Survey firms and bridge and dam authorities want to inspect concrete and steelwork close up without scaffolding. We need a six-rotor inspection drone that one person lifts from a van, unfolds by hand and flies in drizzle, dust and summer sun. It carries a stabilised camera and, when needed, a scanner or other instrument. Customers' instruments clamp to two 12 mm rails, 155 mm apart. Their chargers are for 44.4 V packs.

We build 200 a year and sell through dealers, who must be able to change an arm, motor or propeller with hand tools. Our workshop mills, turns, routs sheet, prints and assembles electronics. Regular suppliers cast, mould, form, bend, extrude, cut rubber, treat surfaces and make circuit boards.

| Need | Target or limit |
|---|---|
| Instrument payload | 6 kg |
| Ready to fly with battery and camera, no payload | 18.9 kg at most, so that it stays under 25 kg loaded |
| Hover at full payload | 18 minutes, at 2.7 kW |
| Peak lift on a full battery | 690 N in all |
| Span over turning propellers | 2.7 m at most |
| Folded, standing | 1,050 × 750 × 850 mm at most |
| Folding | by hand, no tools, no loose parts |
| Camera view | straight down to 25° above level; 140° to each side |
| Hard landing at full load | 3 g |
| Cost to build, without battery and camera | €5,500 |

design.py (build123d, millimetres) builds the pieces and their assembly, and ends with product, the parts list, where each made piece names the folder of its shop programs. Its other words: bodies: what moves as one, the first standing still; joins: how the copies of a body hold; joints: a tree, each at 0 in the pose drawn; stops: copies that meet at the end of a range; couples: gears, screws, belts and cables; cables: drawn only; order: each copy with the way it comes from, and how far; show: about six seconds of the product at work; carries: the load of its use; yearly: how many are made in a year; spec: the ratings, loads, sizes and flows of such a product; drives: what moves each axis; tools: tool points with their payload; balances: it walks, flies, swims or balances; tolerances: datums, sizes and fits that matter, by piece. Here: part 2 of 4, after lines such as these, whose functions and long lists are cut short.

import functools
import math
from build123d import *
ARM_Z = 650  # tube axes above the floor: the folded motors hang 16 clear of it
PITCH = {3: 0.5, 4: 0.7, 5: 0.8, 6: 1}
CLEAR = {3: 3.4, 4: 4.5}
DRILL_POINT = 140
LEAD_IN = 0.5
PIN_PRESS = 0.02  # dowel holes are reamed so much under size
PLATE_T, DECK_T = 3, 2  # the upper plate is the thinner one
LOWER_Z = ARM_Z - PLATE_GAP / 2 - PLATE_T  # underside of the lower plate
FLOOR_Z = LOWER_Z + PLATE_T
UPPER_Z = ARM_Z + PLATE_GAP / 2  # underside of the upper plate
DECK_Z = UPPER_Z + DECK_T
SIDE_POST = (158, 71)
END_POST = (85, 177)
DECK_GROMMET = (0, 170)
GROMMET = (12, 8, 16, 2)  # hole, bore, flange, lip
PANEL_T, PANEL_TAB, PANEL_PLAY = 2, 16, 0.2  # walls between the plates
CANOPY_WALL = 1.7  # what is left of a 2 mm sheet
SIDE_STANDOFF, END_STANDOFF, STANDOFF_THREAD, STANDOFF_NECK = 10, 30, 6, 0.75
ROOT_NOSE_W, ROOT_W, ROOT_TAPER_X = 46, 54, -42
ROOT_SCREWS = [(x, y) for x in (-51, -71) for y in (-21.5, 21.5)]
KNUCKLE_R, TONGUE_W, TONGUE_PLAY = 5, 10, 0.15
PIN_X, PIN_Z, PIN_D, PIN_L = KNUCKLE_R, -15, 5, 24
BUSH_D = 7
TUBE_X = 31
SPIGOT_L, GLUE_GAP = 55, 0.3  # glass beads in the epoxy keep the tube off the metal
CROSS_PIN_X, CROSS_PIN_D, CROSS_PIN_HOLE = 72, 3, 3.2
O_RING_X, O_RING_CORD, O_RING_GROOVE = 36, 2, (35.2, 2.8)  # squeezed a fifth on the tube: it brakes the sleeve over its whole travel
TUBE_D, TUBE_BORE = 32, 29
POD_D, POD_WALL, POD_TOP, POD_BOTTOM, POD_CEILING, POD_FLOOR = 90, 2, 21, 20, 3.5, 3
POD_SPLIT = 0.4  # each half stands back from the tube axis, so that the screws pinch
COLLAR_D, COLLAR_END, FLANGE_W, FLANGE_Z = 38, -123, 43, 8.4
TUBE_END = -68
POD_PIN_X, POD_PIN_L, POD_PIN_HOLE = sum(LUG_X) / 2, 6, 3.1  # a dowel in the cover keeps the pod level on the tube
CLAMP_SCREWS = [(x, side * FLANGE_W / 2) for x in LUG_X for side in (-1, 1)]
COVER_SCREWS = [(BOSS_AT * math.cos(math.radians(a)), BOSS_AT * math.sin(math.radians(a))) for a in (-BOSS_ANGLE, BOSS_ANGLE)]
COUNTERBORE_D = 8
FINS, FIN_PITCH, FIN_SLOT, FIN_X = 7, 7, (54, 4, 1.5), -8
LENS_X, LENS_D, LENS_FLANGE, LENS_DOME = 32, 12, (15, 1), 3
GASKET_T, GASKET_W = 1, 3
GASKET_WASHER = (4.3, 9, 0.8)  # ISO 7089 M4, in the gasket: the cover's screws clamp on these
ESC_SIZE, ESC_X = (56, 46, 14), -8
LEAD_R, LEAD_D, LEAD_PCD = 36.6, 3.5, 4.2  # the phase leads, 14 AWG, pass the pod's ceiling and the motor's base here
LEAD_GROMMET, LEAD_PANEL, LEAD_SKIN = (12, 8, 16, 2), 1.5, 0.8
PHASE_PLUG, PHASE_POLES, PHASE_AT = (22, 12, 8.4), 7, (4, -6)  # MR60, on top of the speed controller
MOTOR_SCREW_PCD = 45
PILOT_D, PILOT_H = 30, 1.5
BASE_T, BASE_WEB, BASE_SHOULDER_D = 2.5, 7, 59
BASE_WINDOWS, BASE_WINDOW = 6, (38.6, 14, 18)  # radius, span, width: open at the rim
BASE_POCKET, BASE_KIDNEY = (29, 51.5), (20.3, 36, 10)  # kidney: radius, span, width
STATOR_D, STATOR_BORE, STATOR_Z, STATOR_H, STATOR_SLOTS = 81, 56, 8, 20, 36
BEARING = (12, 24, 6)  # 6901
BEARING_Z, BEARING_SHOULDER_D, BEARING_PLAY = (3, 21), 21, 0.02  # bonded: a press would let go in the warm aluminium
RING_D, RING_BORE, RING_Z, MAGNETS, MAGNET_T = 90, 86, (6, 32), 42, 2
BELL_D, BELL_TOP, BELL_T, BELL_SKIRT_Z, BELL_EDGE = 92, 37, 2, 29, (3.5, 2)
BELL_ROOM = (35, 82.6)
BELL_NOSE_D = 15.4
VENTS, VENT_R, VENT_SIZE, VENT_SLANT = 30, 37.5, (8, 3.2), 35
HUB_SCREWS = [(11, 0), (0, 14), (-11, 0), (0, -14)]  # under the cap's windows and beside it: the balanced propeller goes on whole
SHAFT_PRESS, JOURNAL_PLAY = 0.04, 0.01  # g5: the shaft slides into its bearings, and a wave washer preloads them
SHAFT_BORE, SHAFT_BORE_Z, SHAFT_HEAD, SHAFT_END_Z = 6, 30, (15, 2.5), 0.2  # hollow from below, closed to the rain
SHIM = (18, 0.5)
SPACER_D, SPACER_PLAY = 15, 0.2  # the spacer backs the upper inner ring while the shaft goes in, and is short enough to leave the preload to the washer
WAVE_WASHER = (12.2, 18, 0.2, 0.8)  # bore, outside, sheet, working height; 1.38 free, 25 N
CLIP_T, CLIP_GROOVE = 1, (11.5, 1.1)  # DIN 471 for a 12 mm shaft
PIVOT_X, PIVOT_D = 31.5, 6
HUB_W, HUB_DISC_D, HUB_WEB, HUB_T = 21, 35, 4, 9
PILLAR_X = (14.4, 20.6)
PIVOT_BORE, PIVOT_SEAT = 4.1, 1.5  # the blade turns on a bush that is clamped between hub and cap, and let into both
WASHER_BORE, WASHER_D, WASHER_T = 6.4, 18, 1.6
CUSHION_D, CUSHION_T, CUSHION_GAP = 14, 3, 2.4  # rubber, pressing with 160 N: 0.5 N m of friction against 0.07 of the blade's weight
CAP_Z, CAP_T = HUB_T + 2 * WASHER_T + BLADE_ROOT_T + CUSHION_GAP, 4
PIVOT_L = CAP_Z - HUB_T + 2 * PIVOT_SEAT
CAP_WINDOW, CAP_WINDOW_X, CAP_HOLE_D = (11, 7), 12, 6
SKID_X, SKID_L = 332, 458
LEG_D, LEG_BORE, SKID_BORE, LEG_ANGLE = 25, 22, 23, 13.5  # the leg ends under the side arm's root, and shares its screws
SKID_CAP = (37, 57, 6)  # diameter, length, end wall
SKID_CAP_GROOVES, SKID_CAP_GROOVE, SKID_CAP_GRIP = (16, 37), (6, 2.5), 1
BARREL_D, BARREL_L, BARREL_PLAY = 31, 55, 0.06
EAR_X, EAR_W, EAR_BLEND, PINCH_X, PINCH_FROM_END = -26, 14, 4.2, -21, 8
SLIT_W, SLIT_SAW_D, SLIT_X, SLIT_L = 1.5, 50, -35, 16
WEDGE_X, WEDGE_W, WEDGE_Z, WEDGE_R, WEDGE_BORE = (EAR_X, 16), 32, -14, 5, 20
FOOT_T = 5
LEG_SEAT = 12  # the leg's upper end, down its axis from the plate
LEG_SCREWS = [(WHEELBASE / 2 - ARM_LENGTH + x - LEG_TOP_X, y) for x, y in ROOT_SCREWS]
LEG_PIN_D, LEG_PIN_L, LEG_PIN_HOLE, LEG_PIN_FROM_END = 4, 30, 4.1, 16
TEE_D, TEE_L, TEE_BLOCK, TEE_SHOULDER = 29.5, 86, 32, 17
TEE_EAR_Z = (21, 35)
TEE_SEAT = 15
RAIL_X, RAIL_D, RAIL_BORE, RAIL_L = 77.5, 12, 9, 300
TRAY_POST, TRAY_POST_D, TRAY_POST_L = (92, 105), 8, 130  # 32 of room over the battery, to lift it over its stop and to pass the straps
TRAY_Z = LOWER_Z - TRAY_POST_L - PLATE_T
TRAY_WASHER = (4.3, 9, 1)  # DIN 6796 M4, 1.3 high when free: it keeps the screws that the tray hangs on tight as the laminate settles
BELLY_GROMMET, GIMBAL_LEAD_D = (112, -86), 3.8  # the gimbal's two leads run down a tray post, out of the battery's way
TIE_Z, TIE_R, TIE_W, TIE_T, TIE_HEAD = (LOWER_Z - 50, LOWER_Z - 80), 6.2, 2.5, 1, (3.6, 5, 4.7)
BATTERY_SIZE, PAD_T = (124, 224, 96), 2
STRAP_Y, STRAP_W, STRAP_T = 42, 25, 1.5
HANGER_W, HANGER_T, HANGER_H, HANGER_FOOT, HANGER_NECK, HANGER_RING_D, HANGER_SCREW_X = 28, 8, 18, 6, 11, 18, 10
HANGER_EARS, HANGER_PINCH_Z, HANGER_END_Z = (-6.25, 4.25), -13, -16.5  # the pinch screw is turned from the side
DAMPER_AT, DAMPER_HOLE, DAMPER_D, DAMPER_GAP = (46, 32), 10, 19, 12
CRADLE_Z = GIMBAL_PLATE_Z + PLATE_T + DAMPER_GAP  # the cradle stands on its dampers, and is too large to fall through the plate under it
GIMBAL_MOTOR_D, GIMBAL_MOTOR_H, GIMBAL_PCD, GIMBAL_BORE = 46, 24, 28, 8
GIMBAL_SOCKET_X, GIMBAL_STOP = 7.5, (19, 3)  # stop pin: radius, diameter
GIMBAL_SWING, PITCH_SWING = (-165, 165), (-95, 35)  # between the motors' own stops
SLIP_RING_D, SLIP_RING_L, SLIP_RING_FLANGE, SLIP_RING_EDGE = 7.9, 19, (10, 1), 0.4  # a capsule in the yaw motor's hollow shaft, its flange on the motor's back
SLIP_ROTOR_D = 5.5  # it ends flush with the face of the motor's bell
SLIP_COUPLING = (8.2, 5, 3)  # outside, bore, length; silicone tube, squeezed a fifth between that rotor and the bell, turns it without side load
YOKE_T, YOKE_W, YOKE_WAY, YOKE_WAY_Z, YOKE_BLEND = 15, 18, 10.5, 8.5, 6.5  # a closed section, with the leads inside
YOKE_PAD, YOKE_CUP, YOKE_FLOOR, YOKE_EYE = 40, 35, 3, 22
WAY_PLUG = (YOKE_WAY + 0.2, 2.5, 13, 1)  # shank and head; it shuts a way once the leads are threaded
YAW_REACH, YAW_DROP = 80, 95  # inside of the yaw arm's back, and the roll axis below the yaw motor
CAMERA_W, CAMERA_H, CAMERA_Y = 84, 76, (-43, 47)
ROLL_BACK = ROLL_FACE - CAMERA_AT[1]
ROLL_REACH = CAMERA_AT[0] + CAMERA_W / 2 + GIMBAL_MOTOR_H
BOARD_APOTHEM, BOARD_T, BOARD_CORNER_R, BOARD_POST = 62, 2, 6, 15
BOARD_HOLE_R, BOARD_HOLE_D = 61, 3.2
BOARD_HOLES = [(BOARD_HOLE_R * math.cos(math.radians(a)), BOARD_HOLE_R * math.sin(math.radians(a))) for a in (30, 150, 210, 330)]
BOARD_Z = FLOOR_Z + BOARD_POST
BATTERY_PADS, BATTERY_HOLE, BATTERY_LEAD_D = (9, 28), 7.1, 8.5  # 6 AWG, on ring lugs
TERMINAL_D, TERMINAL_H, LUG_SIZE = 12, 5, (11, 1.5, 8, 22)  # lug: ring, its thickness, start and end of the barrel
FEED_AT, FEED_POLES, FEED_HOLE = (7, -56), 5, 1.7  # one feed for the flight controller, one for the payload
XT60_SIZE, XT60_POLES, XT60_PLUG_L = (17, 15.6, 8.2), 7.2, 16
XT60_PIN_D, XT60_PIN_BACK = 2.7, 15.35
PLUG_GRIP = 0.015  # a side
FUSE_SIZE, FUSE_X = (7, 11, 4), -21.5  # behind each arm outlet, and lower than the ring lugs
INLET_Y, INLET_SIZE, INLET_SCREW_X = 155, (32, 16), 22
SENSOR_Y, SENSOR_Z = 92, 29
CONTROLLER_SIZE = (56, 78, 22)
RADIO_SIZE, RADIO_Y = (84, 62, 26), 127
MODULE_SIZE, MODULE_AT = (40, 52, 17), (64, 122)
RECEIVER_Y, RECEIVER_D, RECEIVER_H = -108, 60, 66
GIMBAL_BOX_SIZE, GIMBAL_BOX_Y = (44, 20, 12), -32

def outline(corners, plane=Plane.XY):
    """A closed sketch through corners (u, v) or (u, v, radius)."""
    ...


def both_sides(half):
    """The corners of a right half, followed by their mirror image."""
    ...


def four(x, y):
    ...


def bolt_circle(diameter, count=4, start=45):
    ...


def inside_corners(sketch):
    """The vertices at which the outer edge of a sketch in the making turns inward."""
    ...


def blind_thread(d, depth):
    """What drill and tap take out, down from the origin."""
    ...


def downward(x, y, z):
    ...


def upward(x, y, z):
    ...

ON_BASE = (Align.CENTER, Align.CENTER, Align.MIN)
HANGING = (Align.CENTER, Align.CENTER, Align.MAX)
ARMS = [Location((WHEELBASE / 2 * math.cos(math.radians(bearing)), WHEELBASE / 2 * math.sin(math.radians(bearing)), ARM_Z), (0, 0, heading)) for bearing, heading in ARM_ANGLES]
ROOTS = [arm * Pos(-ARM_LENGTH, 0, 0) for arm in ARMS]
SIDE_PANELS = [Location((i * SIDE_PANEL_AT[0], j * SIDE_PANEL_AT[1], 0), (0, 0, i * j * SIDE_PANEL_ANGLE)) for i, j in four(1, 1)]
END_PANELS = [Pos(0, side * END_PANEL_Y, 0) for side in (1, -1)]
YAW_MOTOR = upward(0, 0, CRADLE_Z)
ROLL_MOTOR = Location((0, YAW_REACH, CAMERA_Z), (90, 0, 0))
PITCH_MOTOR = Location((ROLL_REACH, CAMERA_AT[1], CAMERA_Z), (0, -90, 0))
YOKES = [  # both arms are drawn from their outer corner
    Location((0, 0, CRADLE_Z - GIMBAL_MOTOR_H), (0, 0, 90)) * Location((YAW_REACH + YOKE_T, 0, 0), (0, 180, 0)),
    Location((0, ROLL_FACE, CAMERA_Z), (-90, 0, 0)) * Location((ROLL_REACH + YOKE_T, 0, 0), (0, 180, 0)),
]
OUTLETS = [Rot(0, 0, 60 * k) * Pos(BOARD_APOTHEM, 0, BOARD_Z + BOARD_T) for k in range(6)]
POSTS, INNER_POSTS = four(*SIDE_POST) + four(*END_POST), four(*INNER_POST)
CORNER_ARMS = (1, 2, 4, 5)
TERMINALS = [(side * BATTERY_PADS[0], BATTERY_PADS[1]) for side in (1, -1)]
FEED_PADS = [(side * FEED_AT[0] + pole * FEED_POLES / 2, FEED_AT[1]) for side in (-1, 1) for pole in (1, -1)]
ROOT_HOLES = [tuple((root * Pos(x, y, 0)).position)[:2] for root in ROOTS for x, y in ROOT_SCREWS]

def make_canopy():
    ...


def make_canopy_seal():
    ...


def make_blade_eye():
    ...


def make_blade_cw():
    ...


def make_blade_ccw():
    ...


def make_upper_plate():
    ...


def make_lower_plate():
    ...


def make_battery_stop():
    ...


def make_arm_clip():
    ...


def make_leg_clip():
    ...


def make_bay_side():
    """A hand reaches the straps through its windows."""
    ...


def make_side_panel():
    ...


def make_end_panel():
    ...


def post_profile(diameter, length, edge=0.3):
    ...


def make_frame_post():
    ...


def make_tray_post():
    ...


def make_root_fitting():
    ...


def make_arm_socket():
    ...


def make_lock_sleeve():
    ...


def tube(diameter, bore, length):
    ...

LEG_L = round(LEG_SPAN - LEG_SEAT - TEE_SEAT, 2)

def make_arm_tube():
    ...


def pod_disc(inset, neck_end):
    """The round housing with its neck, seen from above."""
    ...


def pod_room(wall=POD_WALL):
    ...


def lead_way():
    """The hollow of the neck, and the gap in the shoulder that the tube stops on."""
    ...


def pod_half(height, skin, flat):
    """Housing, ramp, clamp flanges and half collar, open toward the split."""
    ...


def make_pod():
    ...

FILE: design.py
def make_pod_cover():
    """Drawn belly up."""
    with BuildPart() as cover:
        add(pod_half(POD_BOTTOM, POD_FLOOR, False))
        with BuildSketch(Plane.XY.offset(POD_BOTTOM)):  # cooling ribs under the speed controller
            with Locations((FIN_X, 0)), GridLocations(0, FIN_PITCH, 1, FINS):
                SlotOverall(*FIN_SLOT[:2])
        extrude(amount=-FIN_SLOT[2], mode=Mode.SUBTRACT)
        for diameter, spots in ((CLEAR[4], CLAMP_SCREWS + COVER_SCREWS), (LENS_D + 0.1, [(LENS_X, 0)]), (CROSS_PIN_D - PIN_PRESS, [(POD_PIN_X, 0)])):
            with Locations(*spots):
                Hole(diameter / 2)
        with Locations(*[(x, y, FLANGE_Z) for x, y in COVER_SCREWS]):
            Cylinder(COUNTERBORE_D / 2, POD_BOTTOM, align=ON_BASE, mode=Mode.SUBTRACT)
    return cover.part


def make_pod_gasket():
    with BuildPart() as gasket:
        with BuildSketch():
            add(pod_disc(0, TUBE_END))
            add(pod_room(GASKET_W), mode=Mode.SUBTRACT)
            add(lead_way(), mode=Mode.SUBTRACT)
            with Locations(*COVER_SCREWS):
                Circle(GASKET_WASHER[1] / 2, mode=Mode.SUBTRACT)
        extrude(amount=GASKET_T)
    return gasket.part


LENS_PROFILE = [(0, POD_FLOOR + LENS_DOME), (LENS_D / 2, POD_FLOOR + LENS_DOME, LENS_DOME), (LENS_D / 2, 0), (LENS_FLANGE[0] / 2, 0), (LENS_FLANGE[0] / 2, -LENS_FLANGE[1])]


def make_light_lens():
    with BuildPart() as lens:
        revolve(outline(LENS_PROFILE + [(0, -LENS_FLANGE[1])], Plane.XZ), Axis.Z)
    return lens.part


# ---------------------------------------------------------------- motor

TUBE_TOP, RACE_SEAT_R = BEARING_Z[1] + BEARING[2], (BEARING[1] + BEARING_PLAY) / 2
CLIP_Z = BEARING_Z[0] - SHIM[1] - CLIP_T
BELL_NOSE_Z = TUBE_TOP + WAVE_WASHER[3] + SHIM[1]
BASE_OUTSIDE = [
    (PILOT_D / 2 - 0.3, -PILOT_H), (PILOT_D / 2, 0.3 - PILOT_H), (PILOT_D / 2, 0), (POD_D / 2, 0), (POD_D / 2, BASE_T), (BASE_SHOULDER_D / 2, BASE_T),
    (BASE_SHOULDER_D / 2, STATOR_Z), (STATOR_BORE / 2 - 0.03, STATOR_Z), (STATOR_BORE / 2 - 0.03, TUBE_TOP - LEAD_IN), (STATOR_BORE / 2 - 0.03 - LEAD_IN, TUBE_TOP),
]
BASE_INSIDE = [
    (RACE_SEAT_R + 0.3, TUBE_TOP), (RACE_SEAT_R, TUBE_TOP - 0.3), (RACE_SEAT_R, BEARING_Z[1]), (BEARING_SHOULDER_D / 2, BEARING_Z[1]),
    (BEARING_SHOULDER_D / 2, BEARING_Z[0] + BEARING[2]), (RACE_SEAT_R, BEARING_Z[0] + BEARING[2]), (RACE_SEAT_R, LEAD_IN - PILOT_H), (RACE_SEAT_R + LEAD_IN, -PILOT_H),
]
BELL_OUTSIDE = [
    (BELL_NOSE_D / 2, BELL_NOSE_Z), (BELL_NOSE_D / 2, BELL_SKIRT_Z), (RING_BORE / 2 - 0.33, BELL_SKIRT_Z), (RING_BORE / 2 - 0.03, BELL_SKIRT_Z + 0.3), (RING_BORE / 2 - 0.03, RING_Z[1]),
    (BELL_D / 2, RING_Z[1]), (BELL_D / 2, BELL_TOP - BELL_EDGE[1]), (BELL_D / 2 - BELL_EDGE[0], BELL_TOP),
]
BELL_INSIDE = [(BEARING[0] / 2 + LEAD_IN, BELL_TOP), (BEARING[0] / 2, BELL_TOP - LEAD_IN), (BEARING[0] / 2, BELL_NOSE_Z)]
JOURNAL_R, PRESS_R = (BEARING[0] - JOURNAL_PLAY) / 2, (BEARING[0] + SHAFT_PRESS) / 2
GROOVE_Z = (CLIP_Z + CLIP_T - CLIP_GROOVE[1], CLIP_Z + CLIP_T)
SHAFT_OUTSIDE = [
    (JOURNAL_R - 0.3, SHAFT_END_Z), (JOURNAL_R, SHAFT_END_Z + 0.3), (JOURNAL_R, GROOVE_Z[0]), (CLIP_GROOVE[0] / 2, GROOVE_Z[0]), (CLIP_GROOVE[0] / 2, GROOVE_Z[1]), (JOURNAL_R, GROOVE_Z[1]),
    (JOURNAL_R, BELL_NOSE_Z), (PRESS_R, BELL_NOSE_Z + 0.5), (PRESS_R, BELL_TOP), (SHAFT_HEAD[0] / 2, BELL_TOP),
    (SHAFT_HEAD[0] / 2, BELL_TOP + SHAFT_HEAD[1] - LEAD_IN), (SHAFT_HEAD[0] / 2 - LEAD_IN, BELL_TOP + SHAFT_HEAD[1]),
]
SHAFT_INSIDE = [(0, SHAFT_BORE_Z), (SHAFT_BORE / 2, SHAFT_BORE_Z - SHAFT_BORE / 2 / math.tan(math.radians(DRILL_POINT / 2))), (SHAFT_BORE / 2, SHAFT_END_Z)]


def arc_slot(radius, span, width):
    """A slot bent round the origin, on the +X side."""
    with BuildSketch() as sketch:
        SlotArc(Edge.make_circle(radius, start_angle=-span / 2, end_angle=span / 2), width)
    return sketch.sketch


def make_motor_base():
    with BuildPart() as base:
        revolve(outline(BASE_OUTSIDE + BASE_INSIDE, Plane.XZ), Axis.Z)
        with BuildSketch(Plane.XY.offset(BASE_WEB)):
            Circle(BASE_POCKET[1] / 2)
            Circle(BASE_POCKET[0] / 2, mode=Mode.SUBTRACT)
        extrude(amount=TUBE_TOP, mode=Mode.SUBTRACT)
        with BuildSketch():  # air comes in and rain runs out here; the phase leads pass one of them
            with PolarLocations(0, BASE_WINDOWS):
                add(arc_slot(*BASE_WINDOW))
        extrude(amount=BASE_T, mode=Mode.SUBTRACT)
        with BuildSketch():
            with PolarLocations(0, 4):
                add(arc_slot(*BASE_KIDNEY))
        extrude(amount=BASE_WEB, mode=Mode.SUBTRACT)
        with Locations(*bolt_circle(MOTOR_SCREW_PCD)):
            Hole(4 / 2)
    return base.part


def make_motor_bell():
    with BuildPart() as bell:
        revolve(outline(BELL_OUTSIDE + BELL_INSIDE, Plane.XZ), Axis.Z)
        with BuildSketch():
            Circle(BELL_ROOM[1] / 2)
            Circle(BELL_ROOM[0] / 2, mode=Mode.SUBTRACT)
        extrude(amount=BELL_TOP - BELL_T, mode=Mode.SUBTRACT)
        with BuildSketch():  # slanted vents draw air up through the windings
            with PolarLocations(VENT_R, VENTS):
                SlotOverall(*VENT_SIZE, rotation=VENT_SLANT)
        extrude(amount=BELL_TOP, mode=Mode.SUBTRACT)
        with Locations(*HUB_SCREWS):
            Hole(3 / 2)
    return bell.part


def make_motor_shaft():
    with BuildPart() as shaft:
        revolve(outline(SHAFT_OUTSIDE + [(0, BELL_TOP + SHAFT_HEAD[1]), *SHAFT_INSIDE], Plane.XZ), Axis.Z)
    return shaft.part


SPACER_BORE, SPACER_L = BEARING[0] + 0.1, BEARING_Z[1] - BEARING_Z[0] - BEARING[2] - SPACER_PLAY


def make_bearing_spacer():
    return ring(SPACER_BORE, SPACER_D, SPACER_L)


def make_stator_core():
    with BuildPart() as core:
        with BuildSketch(Plane.XY.offset(STATOR_Z)):
            Circle(STATOR_BORE / 2 + 3.5)
            with PolarLocations(0, STATOR_SLOTS):
                add(outline([(30, -1.4), (39, -1.4), (39, -2.7), (STATOR_D / 2 - 0.1, -2.7), (STATOR_D / 2 - 0.1, 2.7), (39, 2.7), (39, 1.4), (30, 1.4)]))
            Circle(STATOR_BORE / 2, mode=Mode.SUBTRACT)
        extrude(amount=STATOR_H)
        chamfer(core.edges().filter_by(GeomType.CIRCLE).group_by(SortBy.RADIUS)[0], 0.3)
    return core.part


def make_stator_winding():
    with BuildPart() as coil:
        with BuildSketch(Plane.YZ.offset(32)):
            with Locations((0, STATOR_Z + STATOR_H / 2)):
                Rectangle(5.3, STATOR_H + 6)
                Rectangle(2.8, STATOR_H, mode=Mode.SUBTRACT)
        extrude(amount=6.8)
    with BuildPart() as winding:
        with BuildSketch(Plane.XY.offset(STATOR_Z - 4)):  # the wires that link the coils
            Circle(38)
            Circle(33, mode=Mode.SUBTRACT)
        extrude(amount=1.5)
        with PolarLocations(0, STATOR_SLOTS):
            add(coil.part)
    return winding.part


def make_magnet_ring():
    with BuildPart() as ring:
        with BuildSketch(Plane.XY.offset(RING_Z[0])):
            Circle(RING_D / 2)
            Circle(RING_BORE / 2, mode=Mode.SUBTRACT)
        extrude(amount=RING_Z[1] - RING_Z[0])
        chamfer(ring.edges().filter_by(GeomType.CIRCLE), 0.3)
        with BuildSketch(Plane.XY.offset(STATOR_Z)):
            with PolarLocations(RING_BORE / 2 - MAGNET_T, MAGNETS):
                Rectangle(MAGNET_T + 0.2, 5, align=(Align.MIN, Align.CENTER))
        extrude(amount=STATOR_H)
    return ring.part


# ---------------------------------------------------------------- propeller hub


def hub_plan():
    with BuildSketch() as sketch:
        SlotCenterToCenter(2 * PIVOT_X, HUB_W)
        Circle(HUB_DISC_D / 2)
        fillet(inside_corners(sketch), 4.2)
    return sketch.sketch


def make_propeller_hub():
    end = PIVOT_X + HUB_W
    with BuildPart() as hub:
        extrude(hub_plan(), amount=CAP_Z)
        steps = [(PILLAR_X[0], HUB_WEB), (PILLAR_X[0], CAP_Z), (PILLAR_X[1], CAP_Z), (PILLAR_X[1], HUB_T), (end, HUB_T), (end, 0)]
        extrude(outline(both_sides(steps), Plane.XZ), amount=HUB_DISC_D, both=True, mode=Mode.INTERSECT)  # the pillars carry the cap and stop the blades
        Hole(SHAFT_HEAD[0] / 2 + 0.04)
        with Locations(*HUB_SCREWS):
            Hole(CLEAR[3] / 2)
        with Locations((-PIVOT_X, 0, HUB_T), (PIVOT_X, 0, HUB_T)):
            CounterBoreHole(4 / 2, PIVOT_D / 2 + 0.05, PIVOT_SEAT)
    return hub.part


def make_hub_cap():
    with BuildPart() as cap:
        with BuildSketch():
            SlotCenterToCenter(2 * PIVOT_X, HUB_W)
            Circle(CAP_HOLE_D / 2, mode=Mode.SUBTRACT)
            with Locations((-CAP_WINDOW_X, 0), (CAP_WINDOW_X, 0)):
                SlotOverall(*CAP_WINDOW, mode=Mode.SUBTRACT)
        extrude(amount=CAP_T)
        chamfer(cap.faces().sort_by(Axis.Z)[-1].outer_wire().edges(), 1)
        with Locations(upward(-PIVOT_X, 0, 0), upward(PIVOT_X, 0, 0)):
            CounterBoreHole(CLEAR[4] / 2, PIVOT_D / 2 + 0.05, PIVOT_SEAT)
    return cap.part


def make_pivot_cushion():
    return ring(WASHER_BORE, CUSHION_D, CUSHION_T)


def make_pivot_bush():
    with BuildPart() as bush:
        revolve(outline([(PIVOT_BORE / 2, PIVOT_L), *post_profile(PIVOT_D, PIVOT_L, 0.2), (PIVOT_BORE / 2, 0)], Plane.XZ), Axis.Z)
    return bush.part


# ---------------------------------------------------------------- landing gear; Z runs up the leg


def barrel_plan():
    with BuildSketch() as sketch:
        Circle(BARREL_D / 2)
        Rectangle(-EAR_X, EAR_W, align=(Align.MAX, Align.CENTER))
        fillet(inside_corners(sketch), EAR_BLEND)
    return sketch.sketch


def barrel_seat(way):
    return TEE_SEAT if way > 0 else -LEG_SEAT


def pinch_cuts(way):
    """Leg bore, saw slit and the holes for pinch screw and dowel of a barrel whose mouth lies at way * BARREL_L."""
    mouth, seat = way * BARREL_L, barrel_seat(way)
    radius = (LEG_D + BARREL_PLAY) / 2
    with BuildPart() as cuts:
        revolve(outline([(0, seat), (radius, seat), (radius, mouth - way * LEAD_IN), (radius + LEAD_IN, mouth), (0, mouth)], Plane.XZ), Axis.Z)
        with BuildSketch(Plane.XZ):
            with Locations((SLIT_X, mouth)):
                SlotCenterToCenter(2 * SLIT_L, SLIT_SAW_D, rotation=90)
        extrude(amount=SLIT_W / 2, both=True)
        with Locations(Location((PINCH_X, 0, mouth - way * PINCH_FROM_END), (-90, 0, 0))):
            Cylinder(CLEAR[4] / 2, EAR_W, align=ON_BASE)
            Cylinder(4 / 2, EAR_W, align=HANGING)
        with Locations((0, 0, seat + way * LEG_PIN_FROM_END)):
            Cylinder((LEG_PIN_D - PIN_PRESS) / 2, BARREL_D + 1, rotation=(90, 0, 0))
    return cuts.part


def wedge_plan():
    return outline([(x, side * ROOT_W / 2, WEDGE_R) for x, side in ((WEDGE_X[0], -1), (WEDGE_X[1], -1), (WEDGE_X[1], 1), (WEDGE_X[0], 1))], Plane.XY.offset(WEDGE_Z))


def make_leg_socket():
    plate = Rot(0, LEG_ANGLE, 0)
    with BuildPart() as socket:
        extrude(wedge_plan(), amount=-2 * WEDGE_Z)
        split(bisect_by=Plane(plate), keep=Keep.BOTTOM)
        with BuildSketch(Plane.XY.offset(WEDGE_Z)):
            add(barrel_plan())
        extrude(amount=-BARREL_L - WEDGE_Z)
        add(pinch_cuts(-1), mode=Mode.SUBTRACT)
        Hole(WEDGE_BORE / 2)
        with Locations(*[plate * Pos(0, side * (WEDGE_W + ROOT_W) / 2, -FOOT_T) for side in (-1, 1)]):  # a flange on each side
            Box(2 * ROOT_W, ROOT_W, BARREL_L, align=HANGING, mode=Mode.SUBTRACT)
        with Locations(*[plate * Pos(x, y, 0) for x, y in LEG_SCREWS]):
            Hole(CLEAR[4] / 2)
    return socket.part


def tee_side_view():
    half = TEE_BLOCK / 2
    with BuildSketch(Plane.XZ) as sketch:
        Circle(half)
        add(outline([(half, 0), (half, BARREL_L), (EAR_X, BARREL_L), (EAR_X, TEE_EAR_Z[1]), (-half, TEE_EAR_Z[0] + 2, 6.5), (-half, 0)]))
    return sketch.sketch


def make_tee_clamp():
    with BuildPart() as tee:
        with BuildSketch(Plane.XY.offset(TEE_SHOULDER)):
            add(barrel_plan())
        extrude(amount=BARREL_L - TEE_SHOULDER)
        with Locations((0, 0, TEE_SHOULDER)):
            Box(2 * TEE_BLOCK, BARREL_D + 1, 2 * TEE_BLOCK, align=HANGING)
        extrude(tee_side_view(), amount=TEE_BLOCK, both=True, mode=Mode.INTERSECT)
        Cylinder(TEE_D / 2, TEE_L, rotation=(90, 0, 0))
        Cylinder((LEG_D + GLUE_GAP) / 2, TEE_L, rotation=(90, 0, 0), mode=Mode.SUBTRACT)
        add(pinch_cuts(1), mode=Mode.SUBTRACT)
        Cylinder((CROSS_PIN_D - PIN_PRESS) / 2, 2 * TEE_BLOCK, rotation=(0, 90, 0), mode=Mode.SUBTRACT)
    return tee.part


def make_leg_tube():
    with BuildPart() as part:
        add(tube(LEG_D, LEG_BORE, LEG_L))
        with Locations(*[Location((x, 0, 0), (90, 0, 0)) for x in (LEG_PIN_FROM_END, LEG_L - LEG_PIN_FROM_END)]):
            Cylinder(LEG_PIN_HOLE / 2, 2 * LEG_D, mode=Mode.SUBTRACT)
    return part.part


SKID_TUBE_L = SKID_L - 2 * SKID_CAP[2]


def make_skid_tube():
    with BuildPart() as part:
        add(tube(LEG_D, SKID_BORE, SKID_TUBE_L))
        with Locations(Location((SKID_TUBE_L / 2, 0, 0), (90, 0, 0))):
            Cylinder(CROSS_PIN_HOLE / 2, 2 * LEG_D, mode=Mode.SUBTRACT)
    return part.part


def skid_cap_outside():
    """From the closed end at z = 0 to the mouth."""
    radius, length = SKID_CAP[0] / 2, SKID_CAP[1]
    width, depth = SKID_CAP_GROOVE
    grooves = [corner for z in SKID_CAP_GROOVES for corner in ((radius, z - width / 2, 2), (radius - depth - 0.7, z, 1.5), (radius, z + width / 2, 2))]
    return [(0, 0), (radius - 4, 0, 3), (radius, 7, 8), *grooves, (radius, length - 9, 10), (LEG_D / 2 + 1.5, length)]


def skid_cap_bore():
    grip = (LEG_D - SKID_CAP_GRIP) / 2
    return [(LEG_D / 2 + 0.3, SKID_CAP[1]), (grip, SKID_CAP[1] - 2), (grip, SKID_CAP[2]), (0, SKID_CAP[2])]


def make_skid_cap():
    with BuildPart() as cap:
        revolve(outline(skid_cap_outside() + skid_cap_bore(), Plane.XZ), Axis.Z)
    return cap.part


# ---------------------------------------------------------------- payload rails and gimbal


def make_rail():
    return tube(RAIL_D, RAIL_BORE, RAIL_L)


def hanger_side_view():
    with BuildSketch() as sketch:
        Circle(HANGER_RING_D / 2)
        add(outline(both_sides([(HANGER_NECK / 2, 0), (HANGER_NECK / 2, HANGER_H - HANGER_FOOT), (HANGER_W / 2, HANGER_H - HANGER_FOOT, 1), (HANGER_W / 2, HANGER_H, 1)])))
        add(outline([(HANGER_EARS[0], 0), (HANGER_EARS[0], HANGER_END_Z, 1), (HANGER_EARS[1], HANGER_END_Z, 1), (HANGER_EARS[1], 0)]))
        fillet(inside_corners(sketch), 2.1)
    return sketch.sketch


def make_rail_clamp():
    with BuildPart() as clamp:
        with BuildSketch(Plane.XZ):
            add(hanger_side_view())
            Circle(RAIL_D / 2 + 0.03, mode=Mode.SUBTRACT)
            Rectangle(SLIT_W, HANGER_W + HANGER_RING_D, align=(Align.CENTER, Align.MAX), mode=Mode.SUBTRACT)
        extrude(amount=HANGER_T / 2, both=True)
        with Locations((-HANGER_SCREW_X, 0, HANGER_H), (HANGER_SCREW_X, 0, HANGER_H)):
            Hole(3 / 2, HANGER_FOOT + 1)
        with Locations(Location((0, 0, HANGER_PINCH_Z), (0, 90, 0))):
            Cylinder(CLEAR[3] / 2, HANGER_W, align=ON_BASE, mode=Mode.SUBTRACT)
            Cylinder(3 / 2, HANGER_W, align=HANGING, mode=Mode.SUBTRACT)
    return clamp.part


def yoke_leg(length):
    """One leg of a gimbal arm, from the corner to the pad of its motor."""
    with BuildSketch() as sketch:
        Rectangle(length, YOKE_W, align=(Align.MIN, Align.CENTER))
        with Locations((length, 0)):
            Circle(YOKE_PAD / 2)
        fillet(inside_corners(sketch), YOKE_BLEND)
    return sketch.sketch


def yoke_arm(reach, drop):
    """An angle with its outer corner at the origin. A motor sits under the leg along X, and one on the inside of the leg along Z; the leads run in drilled ways."""
    upright = Plane((YOKE_T, 0, 0), x_dir=(0, 0, 1), z_dir=(-1, 0, 0))
    with BuildPart() as arm:
        legs = ((Plane.XY, reach + YOKE_T), (upright, drop))
        for plane, length in legs:
            with BuildSketch(plane):
                add(yoke_leg(length))
            extrude(amount=YOKE_T)
        for plane, length in legs:
            with Locations(plane):
                with Locations((length, 0, YOKE_T)):
                    CounterBoreHole(YOKE_EYE / 2, YOKE_CUP / 2, YOKE_T - YOKE_FLOOR)
                    with Locations(*bolt_circle(GIMBAL_PCD)):
                        Hole(CLEAR[3] / 2)
                with Locations(Location((0, 0, YOKE_WAY_Z), (0, 90, 0))):
                    Cylinder(YOKE_WAY / 2, length - YOKE_EYE / 2, align=ON_BASE, mode=Mode.SUBTRACT)
    return arm.part


def make_yaw_arm():
    return yoke_arm(YAW_REACH, YAW_DROP)


def make_roll_arm():
    return yoke_arm(ROLL_REACH, ROLL_BACK)

def gimbal_motor_fixed():
    half = GIMBAL_MOTOR_H / 2
    with BuildPart() as part:
        revolve(outline([(GIMBAL_BORE / 2, 0), (GIMBAL_MOTOR_D / 2, 0, 1), (GIMBAL_MOTOR_D / 2, half - 0.5), (9, half - 0.5), (9, half), (7.5, half), (7.5, half + 8), (GIMBAL_BORE / 2, half + 8)], Plane.XZ), Axis.Z)
        with Locations(*[upward(x, y, 0) for x, y in bolt_circle(GIMBAL_PCD)]):
            add(blind_thread(3, 6), mode=Mode.SUBTRACT)
        with Locations((GIMBAL_SOCKET_X, 0, 0)):  # socket for supply and bus
            Box(3.5, 7, 4, align=ON_BASE, mode=Mode.SUBTRACT)
        with Locations((GIMBAL_STOP[0], 0, half - 1)):
            Cylinder(GIMBAL_STOP[1] / 2, 4, align=ON_BASE)
    return part.part


def gimbal_motor_bell(swing):
    half = GIMBAL_MOTOR_H / 2
    with BuildPart() as part:
        revolve(outline([(7.53, half), (GIMBAL_MOTOR_D / 2, half), (GIMBAL_MOTOR_D / 2, 2 * half, 1), (GIMBAL_BORE / 2, 2 * half), (GIMBAL_BORE / 2, half + 8.5), (7.53, half + 8.5)], Plane.XZ), Axis.Z)
        with BuildSketch(Plane.XY.offset(half)):  # the stop pin runs in this groove
            add(arc_slot(GIMBAL_STOP[0], swing[1] - swing[0], GIMBAL_STOP[1] + 0.4), rotation=-sum(swing) / 2)
        extrude(amount=3.5, mode=Mode.SUBTRACT)
    return part.part


def make_gimbal_stator():
    return gimbal_motor_fixed()


def make_pitch_stator():
    return gimbal_motor_fixed()


def make_gimbal_rotor():
    with BuildPart() as rotor:
        add(gimbal_motor_bell(GIMBAL_SWING))
        with Locations(*[downward(x, y, GIMBAL_MOTOR_H) for x, y in bolt_circle(GIMBAL_PCD)]):
            add(blind_thread(3, 6), mode=Mode.SUBTRACT)
    return rotor.part


def make_slip_ring_case():
    """Both parts of the slip ring are drawn from the back of the yaw motor."""
    with BuildPart() as capsule:
        Cylinder(SLIP_RING_D / 2, SLIP_RING_L, align=ON_BASE)
        chamfer(capsule.edges().sort_by(Axis.Z)[-1], SLIP_RING_EDGE)
        Cylinder(SLIP_RING_FLANGE[0] / 2, SLIP_RING_FLANGE[1], align=HANGING)
        Cylinder(SLIP_ROTOR_D / 2 + 0.03, SLIP_RING_L, align=ON_BASE, mode=Mode.SUBTRACT)
    return capsule.part


def make_slip_ring_rotor():
    with BuildPart() as rotor:
        Cylinder(SLIP_ROTOR_D / 2, GIMBAL_MOTOR_H, align=ON_BASE)
        chamfer(rotor.edges().sort_by(Axis.Z)[-1], SLIP_RING_EDGE)
    return rotor.part


def make_slip_ring_coupling():
    return tube(*SLIP_COUPLING)


def make_camera():
    """Zoom and thermal camera with laser rangefinder, on the bell of its pitch motor."""
    front = Plane.XZ.offset(-CAMERA_Y[0])
    with BuildPart() as camera:
        side_view = [(CAMERA_Y[0], -CAMERA_H / 2, 8), (CAMERA_Y[1], -CAMERA_H / 2, 30), (CAMERA_Y[1], CAMERA_H / 2, 30), (CAMERA_Y[0], CAMERA_H / 2, 8)]
        extrude(outline(side_view, Plane.YZ), amount=CAMERA_W / 2, both=True)
        fillet(camera.faces().filter_by(Axis.X).edges(), 5)
        for at, diameter, hood in (((-14, 0), 44, 6), ((23, 13), 24, 3), ((23, -15), 18, 3)):
            with Locations(front), Locations(at):
                Cylinder(diameter / 2, hood, align=ON_BASE)
                with Locations((0, 0, 1)):
                    Cone(diameter / 2 - 3, diameter / 2 - 1.5, hood - 1, align=ON_BASE, mode=Mode.SUBTRACT)
        with Locations(Location((CAMERA_W / 2 + GIMBAL_MOTOR_H, 0, 0), (0, -90, 0))):
            add(gimbal_motor_bell(PITCH_SWING))
    return camera.part


def make_damper():
    neck, flange = DAMPER_HOLE / 2, DAMPER_HOLE / 2 + 2.5
    half = [(flange - 1, DAMPER_GAP / 2 + PLATE_T + 2), (flange, DAMPER_GAP / 2 + PLATE_T), (neck, DAMPER_GAP / 2 + PLATE_T), (neck, DAMPER_GAP / 2), (flange, DAMPER_GAP / 2), (DAMPER_D / 2, 3, 4)]
    half = [(2.5, half[0][1])] + half
    with BuildPart() as damper:
        revolve(outline(half + [(r, -z, *rest) for r, z, *rest in half[::-1]], Plane.XZ), Axis.Z)
    return damper.part


# ---------------------------------------------------------------- electrics


def board_plan():
    with BuildSketch() as sketch:
        RegularPolygon(BOARD_APOTHEM, 6, major_radius=False, rotation=30)
        fillet(sketch.vertices(), BOARD_CORNER_R)
    return sketch.sketch


def make_distribution_board():
    with BuildPart() as board:
        extrude(board_plan(), amount=BOARD_T)
        with Locations(*BOARD_HOLES):
            Hole(BOARD_HOLE_D / 2)
        for spots, diameter in ((TERMINALS, BATTERY_HOLE), (FEED_PADS, FEED_HOLE)):
            with Locations(*spots):
                Hole(diameter / 2)
        with Locations(*OUTLETS), Locations(*[(-XT60_PIN_BACK, side * XT60_POLES / 2) for side in (-1, 1)]):
            Hole(XT60_PIN_D / 2, BOARD_Z + BOARD_T)
    return board.part


def make_board_terminal():
    with BuildPart() as terminal:
        Cylinder(TERMINAL_D / 2, TERMINAL_H, align=ON_BASE)
        Cylinder(BATTERY_HOLE / 2 - 0.05, BOARD_T + 2, align=HANGING)
        Hole(5 / 2)
    return terminal.part


def make_ring_lug():
    across, thickness, start, end = LUG_SIZE
    with BuildPart() as lug:
        with BuildSketch():
            Circle(across / 2)
            Rectangle(BATTERY_LEAD_D - 1, start + 1, align=(Align.CENTER, Align.MIN))
            Circle(5.3 / 2, mode=Mode.SUBTRACT)
        extrude(amount=thickness)
        with Locations(Location((0, start, BATTERY_LEAD_D / 2 + 0.2), (-90, 0, 0))):
            Cylinder(BATTERY_LEAD_D / 2, end - start, align=ON_BASE)
    return lug.part


def xt60_section(inset):
    width, height = XT60_SIZE[1] / 2 - inset, XT60_SIZE[2] - inset
    return outline([(-width, inset), (width - 2, inset), (width, inset + 2), (width, height - 2), (width - 2, height), (-width, height)], Plane.YZ)


def make_arm_outlet():
    with BuildPart() as outlet:
        extrude(xt60_section(0), amount=-XT60_SIZE[0])
        extrude(xt60_section(1), amount=-7, mode=Mode.SUBTRACT)
    return outlet.part


def make_arm_plug():
    with BuildPart() as plug:
        extrude(xt60_section(0), amount=XT60_PLUG_L)
        extrude(xt60_section(1 - PLUG_GRIP), amount=-7)
    return plug.part


def make_arm_fuse():
    with BuildPart() as fuse:
        Box(*FUSE_SIZE, align=ON_BASE)
        chamfer(fuse.edges().group_by(Axis.Z)[-1], 0.4)
    return fuse.part


def make_battery_inlet():
    with BuildPart() as inlet:
        with BuildSketch():
            RectangleRounded(2 * INLET_SCREW_X + 10, INLET_SIZE[1] + 4, 4)
        extrude(amount=6)
        with BuildSketch():
            RectangleRounded(*INLET_SIZE, 4)
        extrude(amount=-12)
        with BuildSketch(Plane.XY.offset(-12)):
            add(inlet_key())
        extrude(amount=10, mode=Mode.SUBTRACT)
        with Locations((-INLET_SCREW_X, 0), (INLET_SCREW_X, 0)):
            Hole(3 / 2)
    return inlet.part


def inlet_key(wall=2.0):
    x, y = INLET_SIZE[0] / 2 - wall, INLET_SIZE[1] / 2 - wall
    return outline([(-x, -y, 2), (x, -y, y - 0.5), (x, y, y - 0.5), (-x, y, 2)])


def make_battery_plug():
    with BuildPart() as plug:
        with BuildSketch():
            RectangleRounded(*INLET_SIZE, 4)
        extrude(amount=-26)
        extrude(inlet_key(2 - PLUG_GRIP), amount=10)
    return plug.part


def case(size, radius, sockets=()):
    """An electronics case on z = 0; sockets are (x, y) on its walls."""
    with BuildPart() as part:
        with BuildSketch():
            RectangleRounded(size[0], size[1], radius)
        extrude(amount=size[2])
        chamfer(part.edges().group_by(Axis.Z)[-1], 1.2)
        for x, y in sockets:
            with Locations((x, y, size[2] / 2)):
                Box(8, 8, 5, mode=Mode.SUBTRACT)
    return part.part


SIGNAL_PORTS, MODULE_PORTS, GIMBAL_PORTS = (-14, 0, 14), (-12, 0, 12), (-15, -5, 5, 15)


def make_flight_controller():
    x, y = CONTROLLER_SIZE[0] / 2, CONTROLLER_SIZE[1] / 2
    return case(CONTROLLER_SIZE, 4, [(side * x, at) for side in (-1, 1) for at in SIGNAL_PORTS] + [(at, side * y) for side in (-1, 1) for at in SIGNAL_PORTS])


def make_power_module():
    return case(MODULE_SIZE, 3, [(at, MODULE_SIZE[1] / 2) for at in MODULE_PORTS[::2]])


def make_payload_converter():
    return case(MODULE_SIZE, 3, [(at, MODULE_SIZE[1] / 2) for at in MODULE_PORTS])


def make_bus_hub():
    return case(MODULE_SIZE, 3, [(at, side * MODULE_SIZE[1] / 2) for side in (-1, 1) for at in MODULE_PORTS])


def make_gimbal_controller():
    return case(GIMBAL_BOX_SIZE, 2, [(at, side * GIMBAL_BOX_SIZE[1] / 2) for side, ports in ((1, GIMBAL_PORTS), (-1, GIMBAL_PORTS[1:3])) for at in ports])


def make_radio():
    with BuildPart() as radio:
        add(case(RADIO_SIZE, 4, [(at, side * RADIO_SIZE[1] / 2) for side in (-1, 1) for at in SIGNAL_PORTS]))
        with BuildSketch(Plane.XY.offset(RADIO_SIZE[2])):  # fan grille and air outlets
            with Locations((-14, 0)), PolarLocations(0, 4):
                add(arc_slot(13, 32, 11))
            with Locations((24, 0)), GridLocations(5, 0, 5, 1):
                Rectangle(2.5, 40)
        extrude(amount=-5, mode=Mode.SUBTRACT)
    return radio.part


def make_satellite_receiver():
    with BuildPart() as receiver:
        revolve(outline([(0, 0), (16, 0), (16, 3), (4, 6), (4, RECEIVER_H - 18), (RECEIVER_D / 2, RECEIVER_H - 16, 2), (RECEIVER_D / 2, RECEIVER_H, 8), (0, RECEIVER_H)], Plane.XZ), Axis.Z)
    return receiver.part


def make_current_sensor():
    with BuildPart() as sensor:
        with BuildSketch(Plane.XZ):
            add(outline([(-11, 0), (11, 0), (11, SENSOR_Z + 11, 10), (-11, SENSOR_Z + 11, 10)]))
            with Locations((0, SENSOR_Z)):
                Circle(7, mode=Mode.SUBTRACT)
        extrude(amount=6, both=True)
    return sensor.part


def make_antenna():
    with BuildPart() as antenna:
        revolve(outline([(0, 9), (3, 9), (3, 0), (5.5, 0), (5.5, -22), (4.5, -26), (3.5, -130, 3), (0, -130)], Plane.XZ), Axis.Z)
    return antenna.part


def make_speed_controller():
    with BuildPart() as esc:
        add(case(ESC_SIZE, 6))
        with Locations((LENS_X - ESC_X + 4, 0, 2)):  # board tongue with the navigation light
            Box(LENS_X - ESC_X, 10, 1.6, align=(Align.MAX, Align.CENTER, Align.MIN))
        with Locations((PHASE_AT[0] - ESC_X, PHASE_AT[1], ESC_SIZE[2])):  # socket for the motor's plug
            Box(*PHASE_PLUG, align=(Align.CENTER, Align.MAX, Align.MIN))
            add(phase_key(0), mode=Mode.SUBTRACT)
    return esc.part


def phase_key(grip):
    """The keyed nose of the motor's plug."""
    x, low, high = PHASE_PLUG[0] / 2 - 1 + grip, 1 - grip, PHASE_PLUG[2] - 1 + grip
    with BuildPart() as key:
        extrude(outline([(-x, low), (x, low), (x, high - 2), (x - 2, high), (2 - x, high), (-x, high - 2)], Plane.XZ), amount=7)
    return key.part


def make_phase_plug():
    with BuildPart() as plug:
        with Locations((0, 0, 0.2)):
            Box(*PHASE_PLUG[:2], PHASE_PLUG[2] - 0.2, align=(Align.CENTER, Align.MIN, Align.MIN))
        add(phase_key(PLUG_GRIP))
    return plug.part


def make_battery():
    with BuildPart() as battery:
        with BuildSketch(Plane.XZ):
            RectangleRounded(BATTERY_SIZE[0], BATTERY_SIZE[2], 6, align=(Align.CENTER, Align.MIN))
        extrude(amount=BATTERY_SIZE[1] / 2, both=True)
        chamfer(battery.faces().filter_by(Axis.Y).edges(), 3)
    return battery.part


def make_battery_pad():
    with BuildPart() as pad:
        with BuildSketch():
            RectangleRounded(BATTERY_SIZE[0] - 14, STRAP_W + 10, 5)
        extrude(amount=PAD_T)
    return pad.part


def make_battery_strap():
    x, top = BATTERY_SIZE[0] / 2, PLATE_T + PAD_T + BATTERY_SIZE[2]
    with BuildPart() as strap:
        with BuildSketch(Plane.XZ):
            add(outline(both_sides([(x + STRAP_T, -STRAP_T, STRAP_T + 1), (x + STRAP_T, top + STRAP_T, STRAP_T + 6)])))
            add(outline(both_sides([(x, 0, 1), (x, top, 6)])), mode=Mode.SUBTRACT)
        extrude(amount=STRAP_W / 2, both=True)
    return strap.part


# ---------------------------------------------------------------- standard parts


def hexagon(across_flats, z=0.0):
    with BuildSketch(Plane.XY.offset(z)) as sketch:
        RegularPolygon(across_flats / 2, 6, major_radius=False)
    return sketch.sketch


def shank(d, length):
    return [(0, -length), (0.38 * d, -length), (d / 2, 0.12 * d - length), (d / 2, 0)]


def cap_screw(d, length):
    """ISO 4762"""
    head, key = {3: (5.5, 2.5), 4: (7, 3)}[d]
    with BuildPart() as screw:
        revolve(outline(shank(d, length) + [(head / 2, 0), (head / 2, 0.9 * d), (0.45 * head, d), (0, d)], Plane.XZ), Axis.Z)
        extrude(hexagon(key, d), amount=-0.55 * d, mode=Mode.SUBTRACT)
    return screw.part


def button_screw(d, length):
    """ISO 7380"""
    head, height, key = 1.9 * d, 0.55 * d, {3: 2, 4: 2.5, 5: 3}[d]
    with BuildPart() as screw:
        revolve(outline(shank(d, length) + [(head / 2, 0), (head / 2, 0.15 * height), (0.38 * head, 0.7 * height, height), (0.2 * head, height), (0, height)], Plane.XZ), Axis.Z)
        extrude(hexagon(key, height), amount=-0.6 * height, mode=Mode.SUBTRACT)
    return screw.part


def make_frame_screw():
    return button_screw(4, 10)


def make_small_screw():
    return button_screw(3, 8)


def make_clamp_screw():
    return button_screw(3, 10)


def make_pod_screw():
    return cap_screw(4, 16)


def make_pinch_screw():
    return cap_screw(4, 14)


def make_hub_screw():
    return cap_screw(3, 10)


def make_canopy_screw():
    return button_screw(3, 6)


def make_hatch_screw():
    return button_screw(3, 10)


def make_pivot_screw():
    return button_screw(4, 30)


def make_stop_screw():
    return button_screw(4, 12)


def make_clip_screw():
    return button_screw(4, 16)


def make_terminal_screw():
    return button_screw(5, 10)


def make_clip_nut():
    """ISO 10511 M4"""
    with BuildPart() as nut:
        extrude(hexagon(7), amount=3.2)
        with Locations((0, 0, 3.2)):
            Cone(3.3, 2.8, 1.8, align=ON_BASE)
        Hole(4 / 2)
    return nut.part


def ring(bore, outside, height):
    with BuildPart() as part:
        Cylinder(outside / 2, height, align=ON_BASE)
        Hole(bore / 2)
    return part.part


def make_blade_washer():
    return ring(WASHER_BORE, WASHER_D, WASHER_T)


def make_gasket_washer():
    return ring(*GASKET_WASHER)


def make_tray_spring_washer():
    """As pressed flat."""
    return ring(*TRAY_WASHER)


def make_shim():
    return ring(BEARING[0] + 0.1, *SHIM)


def wave(radius):
    turns, rise = [math.radians(10 * k) for k in range(36)], (WAVE_WASHER[3] - WAVE_WASHER[2]) / 2
    return Edge.make_spline([(radius * math.cos(a), radius * math.sin(a), rise + rise * math.cos(3 * a)) for a in turns], periodic=True)


def make_wave_washer():
    with BuildPart() as washer:
        extrude(Face.make_surface_from_curves(wave(WAVE_WASHER[0] / 2), wave(WAVE_WASHER[1] / 2)), amount=WAVE_WASHER[2], dir=(0, 0, 1))
    return washer.part


def make_hinge_bush():
    return ring(PIN_D + 0.04, BUSH_D, TONGUE_W / 2)


def make_bearing_inner_ring():
    bore, width = BEARING[0] / 2, BEARING[2]
    with BuildPart() as part:
        revolve(outline([(bore, 0, 0.3), (7.9, 0), (7.9, width), (bore, width, 0.3)], Plane.XZ), Axis.Z)
    return part.part


def make_bearing_outer_ring():
    outside, width = BEARING[1] / 2, BEARING[2]
    with BuildPart() as part:
        revolve(outline([(8, 0.3), (10, 0.3), (10, 0), (outside, 0, 0.3), (outside, width, 0.3), (10, width), (10, width - 0.3), (8, width - 0.3)], Plane.XZ), Axis.Z)
    return part.part


def make_circlip():
    inner = CLIP_GROOVE[0] / 2
    with BuildPart() as clip:
        with BuildSketch():
            with Locations((0, 0.36)):
                Circle(inner + 1.44)
            with Locations((0, -0.6 * inner)):
                Rectangle(10, inner + 3.3, align=(Align.CENTER, Align.MAX))
            Circle(inner + 3.3, mode=Mode.INTERSECT)
            Circle(inner, mode=Mode.SUBTRACT)
            Rectangle(3.3, 2 * inner + 3.3, align=(Align.CENTER, Align.MAX), mode=Mode.SUBTRACT)
            with Locations((-3.35, -6.5), (3.35, -6.5)):
                Circle(0.85, mode=Mode.SUBTRACT)
        extrude(amount=CLIP_T)
    return clip.part


def dowel(d, length):
    """ISO 2338"""
    with BuildPart() as pin:
        Cylinder(d / 2, length, align=ON_BASE)
        chamfer(pin.edges().filter_by(GeomType.CIRCLE), d / 10)
    return pin.part


def make_hinge_pin():
    return dowel(PIN_D, PIN_L)


def make_cross_pin():
    return dowel(CROSS_PIN_D, TUBE_D)


def make_pod_pin():
    return dowel(CROSS_PIN_D, POD_PIN_L)


def make_leg_pin():
    return dowel(LEG_PIN_D, LEG_PIN_L)


def make_o_ring():
    with BuildPart() as o_ring:
        Torus((TUBE_D + O_RING_CORD) / 2, O_RING_CORD / 2)
    return o_ring.part


def make_cable_tie():
    with BuildPart() as tie:
        Cylinder(TIE_R + TIE_T, TIE_W)
        with Locations((TIE_R, 0, 0)):
            Box(*TIE_HEAD, align=(Align.MIN, Align.CENTER, Align.CENTER))
        Hole(TIE_R)
    return tie.part


def make_way_plug():
    shank_d, depth, head_d, head_t = WAY_PLUG
    with BuildPart() as plug:
        corners = [(0, -depth), (shank_d / 2 - LEAD_IN, -depth), (shank_d / 2, LEAD_IN - depth), (shank_d / 2, 0), (head_d / 2, 0), (head_d / 2, head_t, LEAD_IN), (0, head_t)]
        revolve(outline(corners, Plane.XZ), Axis.Z)
    return plug.part


def grommet(hole, bore, flange, lip, panel):
    with BuildPart() as part:
        corners = [(bore / 2, -lip, 0.2 * lip), (flange / 2, -lip, 0.4 * lip), (flange / 2, 0, 0.4 * lip), (hole / 2, 0)]
        revolve(outline(corners + [(r, panel - z, *rest) for r, z, *rest in corners[::-1]], Plane.XZ), Axis.Z)
    return part.part


def make_deck_grommet():
    return grommet(*GROMMET, DECK_T)


def make_plate_grommet():
    return grommet(*GROMMET, PLATE_T)


def make_lead_grommet():
    """Blind, and pierced for the three phase leads."""
    _, bore, _, lip = LEAD_GROMMET
    with BuildPart() as part:
        add(grommet(*LEAD_GROMMET, LEAD_PANEL))
        with BuildSketch(Plane.XY.offset(LEAD_PANEL + lip)):
            Circle(bore / 2 + LEAD_SKIN)
            with Locations(*bolt_circle(LEAD_PCD, 3, 0)):
                Circle(LEAD_D / 2, mode=Mode.SUBTRACT)
        extrude(amount=-LEAD_SKIN)
    return part.part


def standoff(length):
    """M3, with a stud below and a thread above."""
    with BuildPart() as part:
        Cylinder(0.59 * 5.5, length, align=ON_BASE)
        chamfer(part.edges().filter_by(GeomType.CIRCLE), 0.44)
        extrude(hexagon(5.5).rotate(Axis.Z, 30), amount=length, mode=Mode.INTERSECT)
        with Locations((0, 0, length)):
            Hole(3 / 2, STANDOFF_THREAD)
        Cylinder(3 / 2 - 0.65 * PITCH[3], STANDOFF_NECK, align=HANGING)
        with Locations((0, 0, -STANDOFF_NECK)):
            Cylinder(3 / 2, STANDOFF_THREAD - STANDOFF_NECK, align=HANGING)
        chamfer(part.edges().group_by(Axis.Z)[0], 0.3)
    return part.part


def make_short_standoff():
    return standoff(SIDE_STANDOFF)


def make_long_standoff():
    return standoff(END_STANDOFF)


def make_board_post():
    with BuildPart() as part:
        extrude(hexagon(5.5), amount=BOARD_POST)
        Hole(3 / 2)
    return part.part


def make_antenna_nut():
    with BuildPart() as nut:
        extrude(hexagon(10), amount=3)
        Hole(6 / 2)
    return nut.part


# ---------------------------------------------------------------- assembly

GIMBAL_FACES = [  # where four screws go into a gimbal motor
    downward(0, 0, CRADLE_Z + PLATE_T),
    YAW_MOTOR * Pos(0, 0, GIMBAL_MOTOR_H + YOKE_FLOOR),
    ROLL_MOTOR * upward(0, 0, -YOKE_FLOOR),
    ROLL_MOTOR * Pos(0, 0, GIMBAL_MOTOR_H + YOKE_FLOOR),
    PITCH_MOTOR * upward(0, 0, -YOKE_FLOOR),
]
WAY_MOUTHS = [yoke * mouth for yoke in YOKES for mouth in (Location((0, 0, YOKE_WAY_Z), (0, -90, 0)), upward(YOKE_T - YOKE_WAY_Z, 0, 0))]
STANDOFF_TOPS = [(x, y, DECK_Z + length + CANOPY_WALL) for at, length in ((SIDE_POST, SIDE_STANDOFF), (END_POST, END_STANDOFF)) for x, y in four(*at)]
TRAY_TOP = TRAY_Z + PLATE_T
TRAY_SEATS = [way(x, y, z) for way, z in ((downward, FLOOR_Z), (upward, TRAY_Z)) for x, y in four(*TRAY_POST)]
BATTERY_Z, BAY_Z = TRAY_TOP + PAD_T, TRAY_TOP + TRAY_POST_L / 2
TIED_POST = Location((TRAY_POST[0], -TRAY_POST[1], 0), (0, 0, 45))  # X points to the gimbal's leads
ESC_Z = POD_FLOOR - POD_BOTTOM

if __name__ == "__main__":
    root_fitting, hinge_bush, arm_socket, hinge_pin = make_root_fitting(), make_hinge_bush(), make_arm_socket(), make_hinge_pin()
    lock_sleeve, o_ring, arm_tube, cross_pin = make_lock_sleeve(), make_o_ring(), make_arm_tube(), make_cross_pin()
    pod, pod_cover, pod_gasket, light_lens = make_pod(), make_pod_cover(), make_pod_gasket(), make_light_lens()
    speed_controller, lead_grommet, pod_pin, pod_screw = make_speed_controller(), make_lead_grommet(), make_pod_pin(), make_pod_screw()
    motor_base, stator_core, stator_winding = make_motor_base(), make_stator_core(), make_stator_winding()
    magnet_ring, motor_bell, motor_shaft = make_magnet_ring(), make_motor_bell(), make_motor_shaft()
    inner_ring, outer_ring, shim, circlip = make_bearing_inner_ring(), make_bearing_outer_ring(), make_shim(), make_circlip()
    propeller_hub, hub_cap, hub_screw, pivot_screw = make_propeller_hub(), make_hub_cap(), make_hub_screw(), make_pivot_screw()
    blade_cw, blade_ccw, blade_washer, pivot_cushion = make_blade_cw(), make_blade_ccw(), make_blade_washer(), make_pivot_cushion()
    pivot_bush, gasket_washer, leg_pin, blade_eye = make_pivot_bush(), make_gasket_washer(), make_leg_pin(), make_blade_eye()
    leg_socket, leg_tube, tee_clamp, skid_tube = make_leg_socket(), make_leg_tube(), make_tee_clamp(), make_skid_tube()
    skid_cap, pinch_screw, frame_screw, small_screw = make_skid_cap(), make_pinch_screw(), make_frame_screw(), make_small_screw()
    side_panel, end_panel, frame_post, tray_post = make_side_panel(), make_end_panel(), make_frame_post(), make_tray_post()
    short_standoff, long_standoff, board_post = make_short_standoff(), make_long_standoff(), make_board_post()
    rail, rail_clamp, clamp_screw, damper = make_rail(), make_rail_clamp(), make_clamp_screw(), make_damper()
    gimbal_stator, gimbal_rotor, wave_washer, phase_plug = make_gimbal_stator(), make_gimbal_rotor(), make_wave_washer(), make_phase_plug()
    arm_outlet, arm_plug, antenna, antenna_nut = make_arm_outlet(), make_arm_plug(), make_antenna(), make_antenna_nut()
    battery_pad, battery_strap, cable_tie, tray_spring_washer = make_battery_pad(), make_battery_strap(), make_cable_tie(), make_tray_spring_washer()
    canopy_screw, hatch_screw, bay_side = make_canopy_screw(), make_hatch_screw(), make_bay_side()
    arm_clip, leg_clip, clip_screw, clip_nut = make_arm_clip(), make_leg_clip(), make_clip_screw(), make_clip_nut()
    battery_stop, stop_screw, bearing_spacer, arm_fuse = make_battery_stop(), make_stop_screw(), make_bearing_spacer(), make_arm_fuse()
    board_terminal, ring_lug, terminal_screw, way_plug = make_board_terminal(), make_ring_lug(), make_terminal_screw(), make_way_plug()

    assembly = Compound(children=[
        Location((0, 0, LOWER_Z)) * make_lower_plate(),  # Lower plate-1
        Location((0, 0, UPPER_Z)) * make_upper_plate(),  # Upper plate-1
        Location((0, 0, UPPER_Z)) * make_canopy(),  # Canopy-1
        Location((0, 0, DECK_Z)) * make_canopy_seal(),  # Canopy seal-1
        *[place * Location((0, PANEL_T / 2, ARM_Z), (90, 0, 0)) * side_panel for place in SIDE_PANELS],  # Side panel
        *[place * Location((0, PANEL_T / 2, ARM_Z), (90, 0, 0)) * end_panel for place in END_PANELS],  # End panel
        *[Pos(x, y, FLOOR_Z) * frame_post for x, y in POSTS + INNER_POSTS],  # Frame post
        *[upward(x, y, LOWER_Z) * small_screw for x, y in POSTS + INNER_POSTS],  # Post screw
        *[Pos(x, y, DECK_Z) * short_standoff for x, y in four(*SIDE_POST)],  # Short standoff
        *[Pos(x, y, DECK_Z) * long_standoff for x, y in four(*END_POST)],  # Long standoff
        *[downward(*top) * canopy_screw for top in STANDOFF_TOPS],  # Canopy screw
        Location((*DECK_GROMMET, UPPER_Z)) * make_deck_grommet(),  # Deck grommet-1
        Location((*BELLY_GROMMET, LOWER_Z)) * make_plate_grommet(),  # Belly grommet-1

        *[root * root_fitting for root in ROOTS],  # Root fitting
        *[ROOTS[k] * upward(x, y, LOWER_Z - ARM_Z) * frame_screw for k in CORNER_ARMS for x, y in ROOT_SCREWS],  # Lower root screw
        *[downward(x, y, DECK_Z) * frame_screw for x, y in ROOT_HOLES],  # Upper root screw
        *[root * Location((PIN_X, y, PIN_Z), (90, 0, 0)) * hinge_bush for root in ROOTS for y in (TONGUE_W / 2, 0)],  # Hinge bush
        *[root * Location((PIN_X, PIN_L / 2, PIN_Z), (90, 0, 0)) * hinge_pin for root in ROOTS],  # Hinge pin
        *[root * arm_socket for root in ROOTS],  # Arm socket
        *[root * lock_sleeve for root in ROOTS],  # Lock sleeve
        *[root * Location((O_RING_X, 0, 0), (0, 90, 0)) * o_ring for root in ROOTS],  # O-ring
        *[root * Pos(TUBE_X, 0, 0) * arm_tube for root in ROOTS],  # Arm tube
        *[root * Location((CROSS_PIN_X, TUBE_D / 2, 0), (90, 0, 0)) * cross_pin for root in ROOTS],  # Tube pin

        *[arm * pod for arm in ARMS],  # Pod
        *[arm * upward(0, 0, 0) * pod_cover for arm in ARMS],  # Pod cover
        *[arm * Pos(0, 0, -POD_SPLIT) * pod_gasket for arm in ARMS],  # Pod gasket
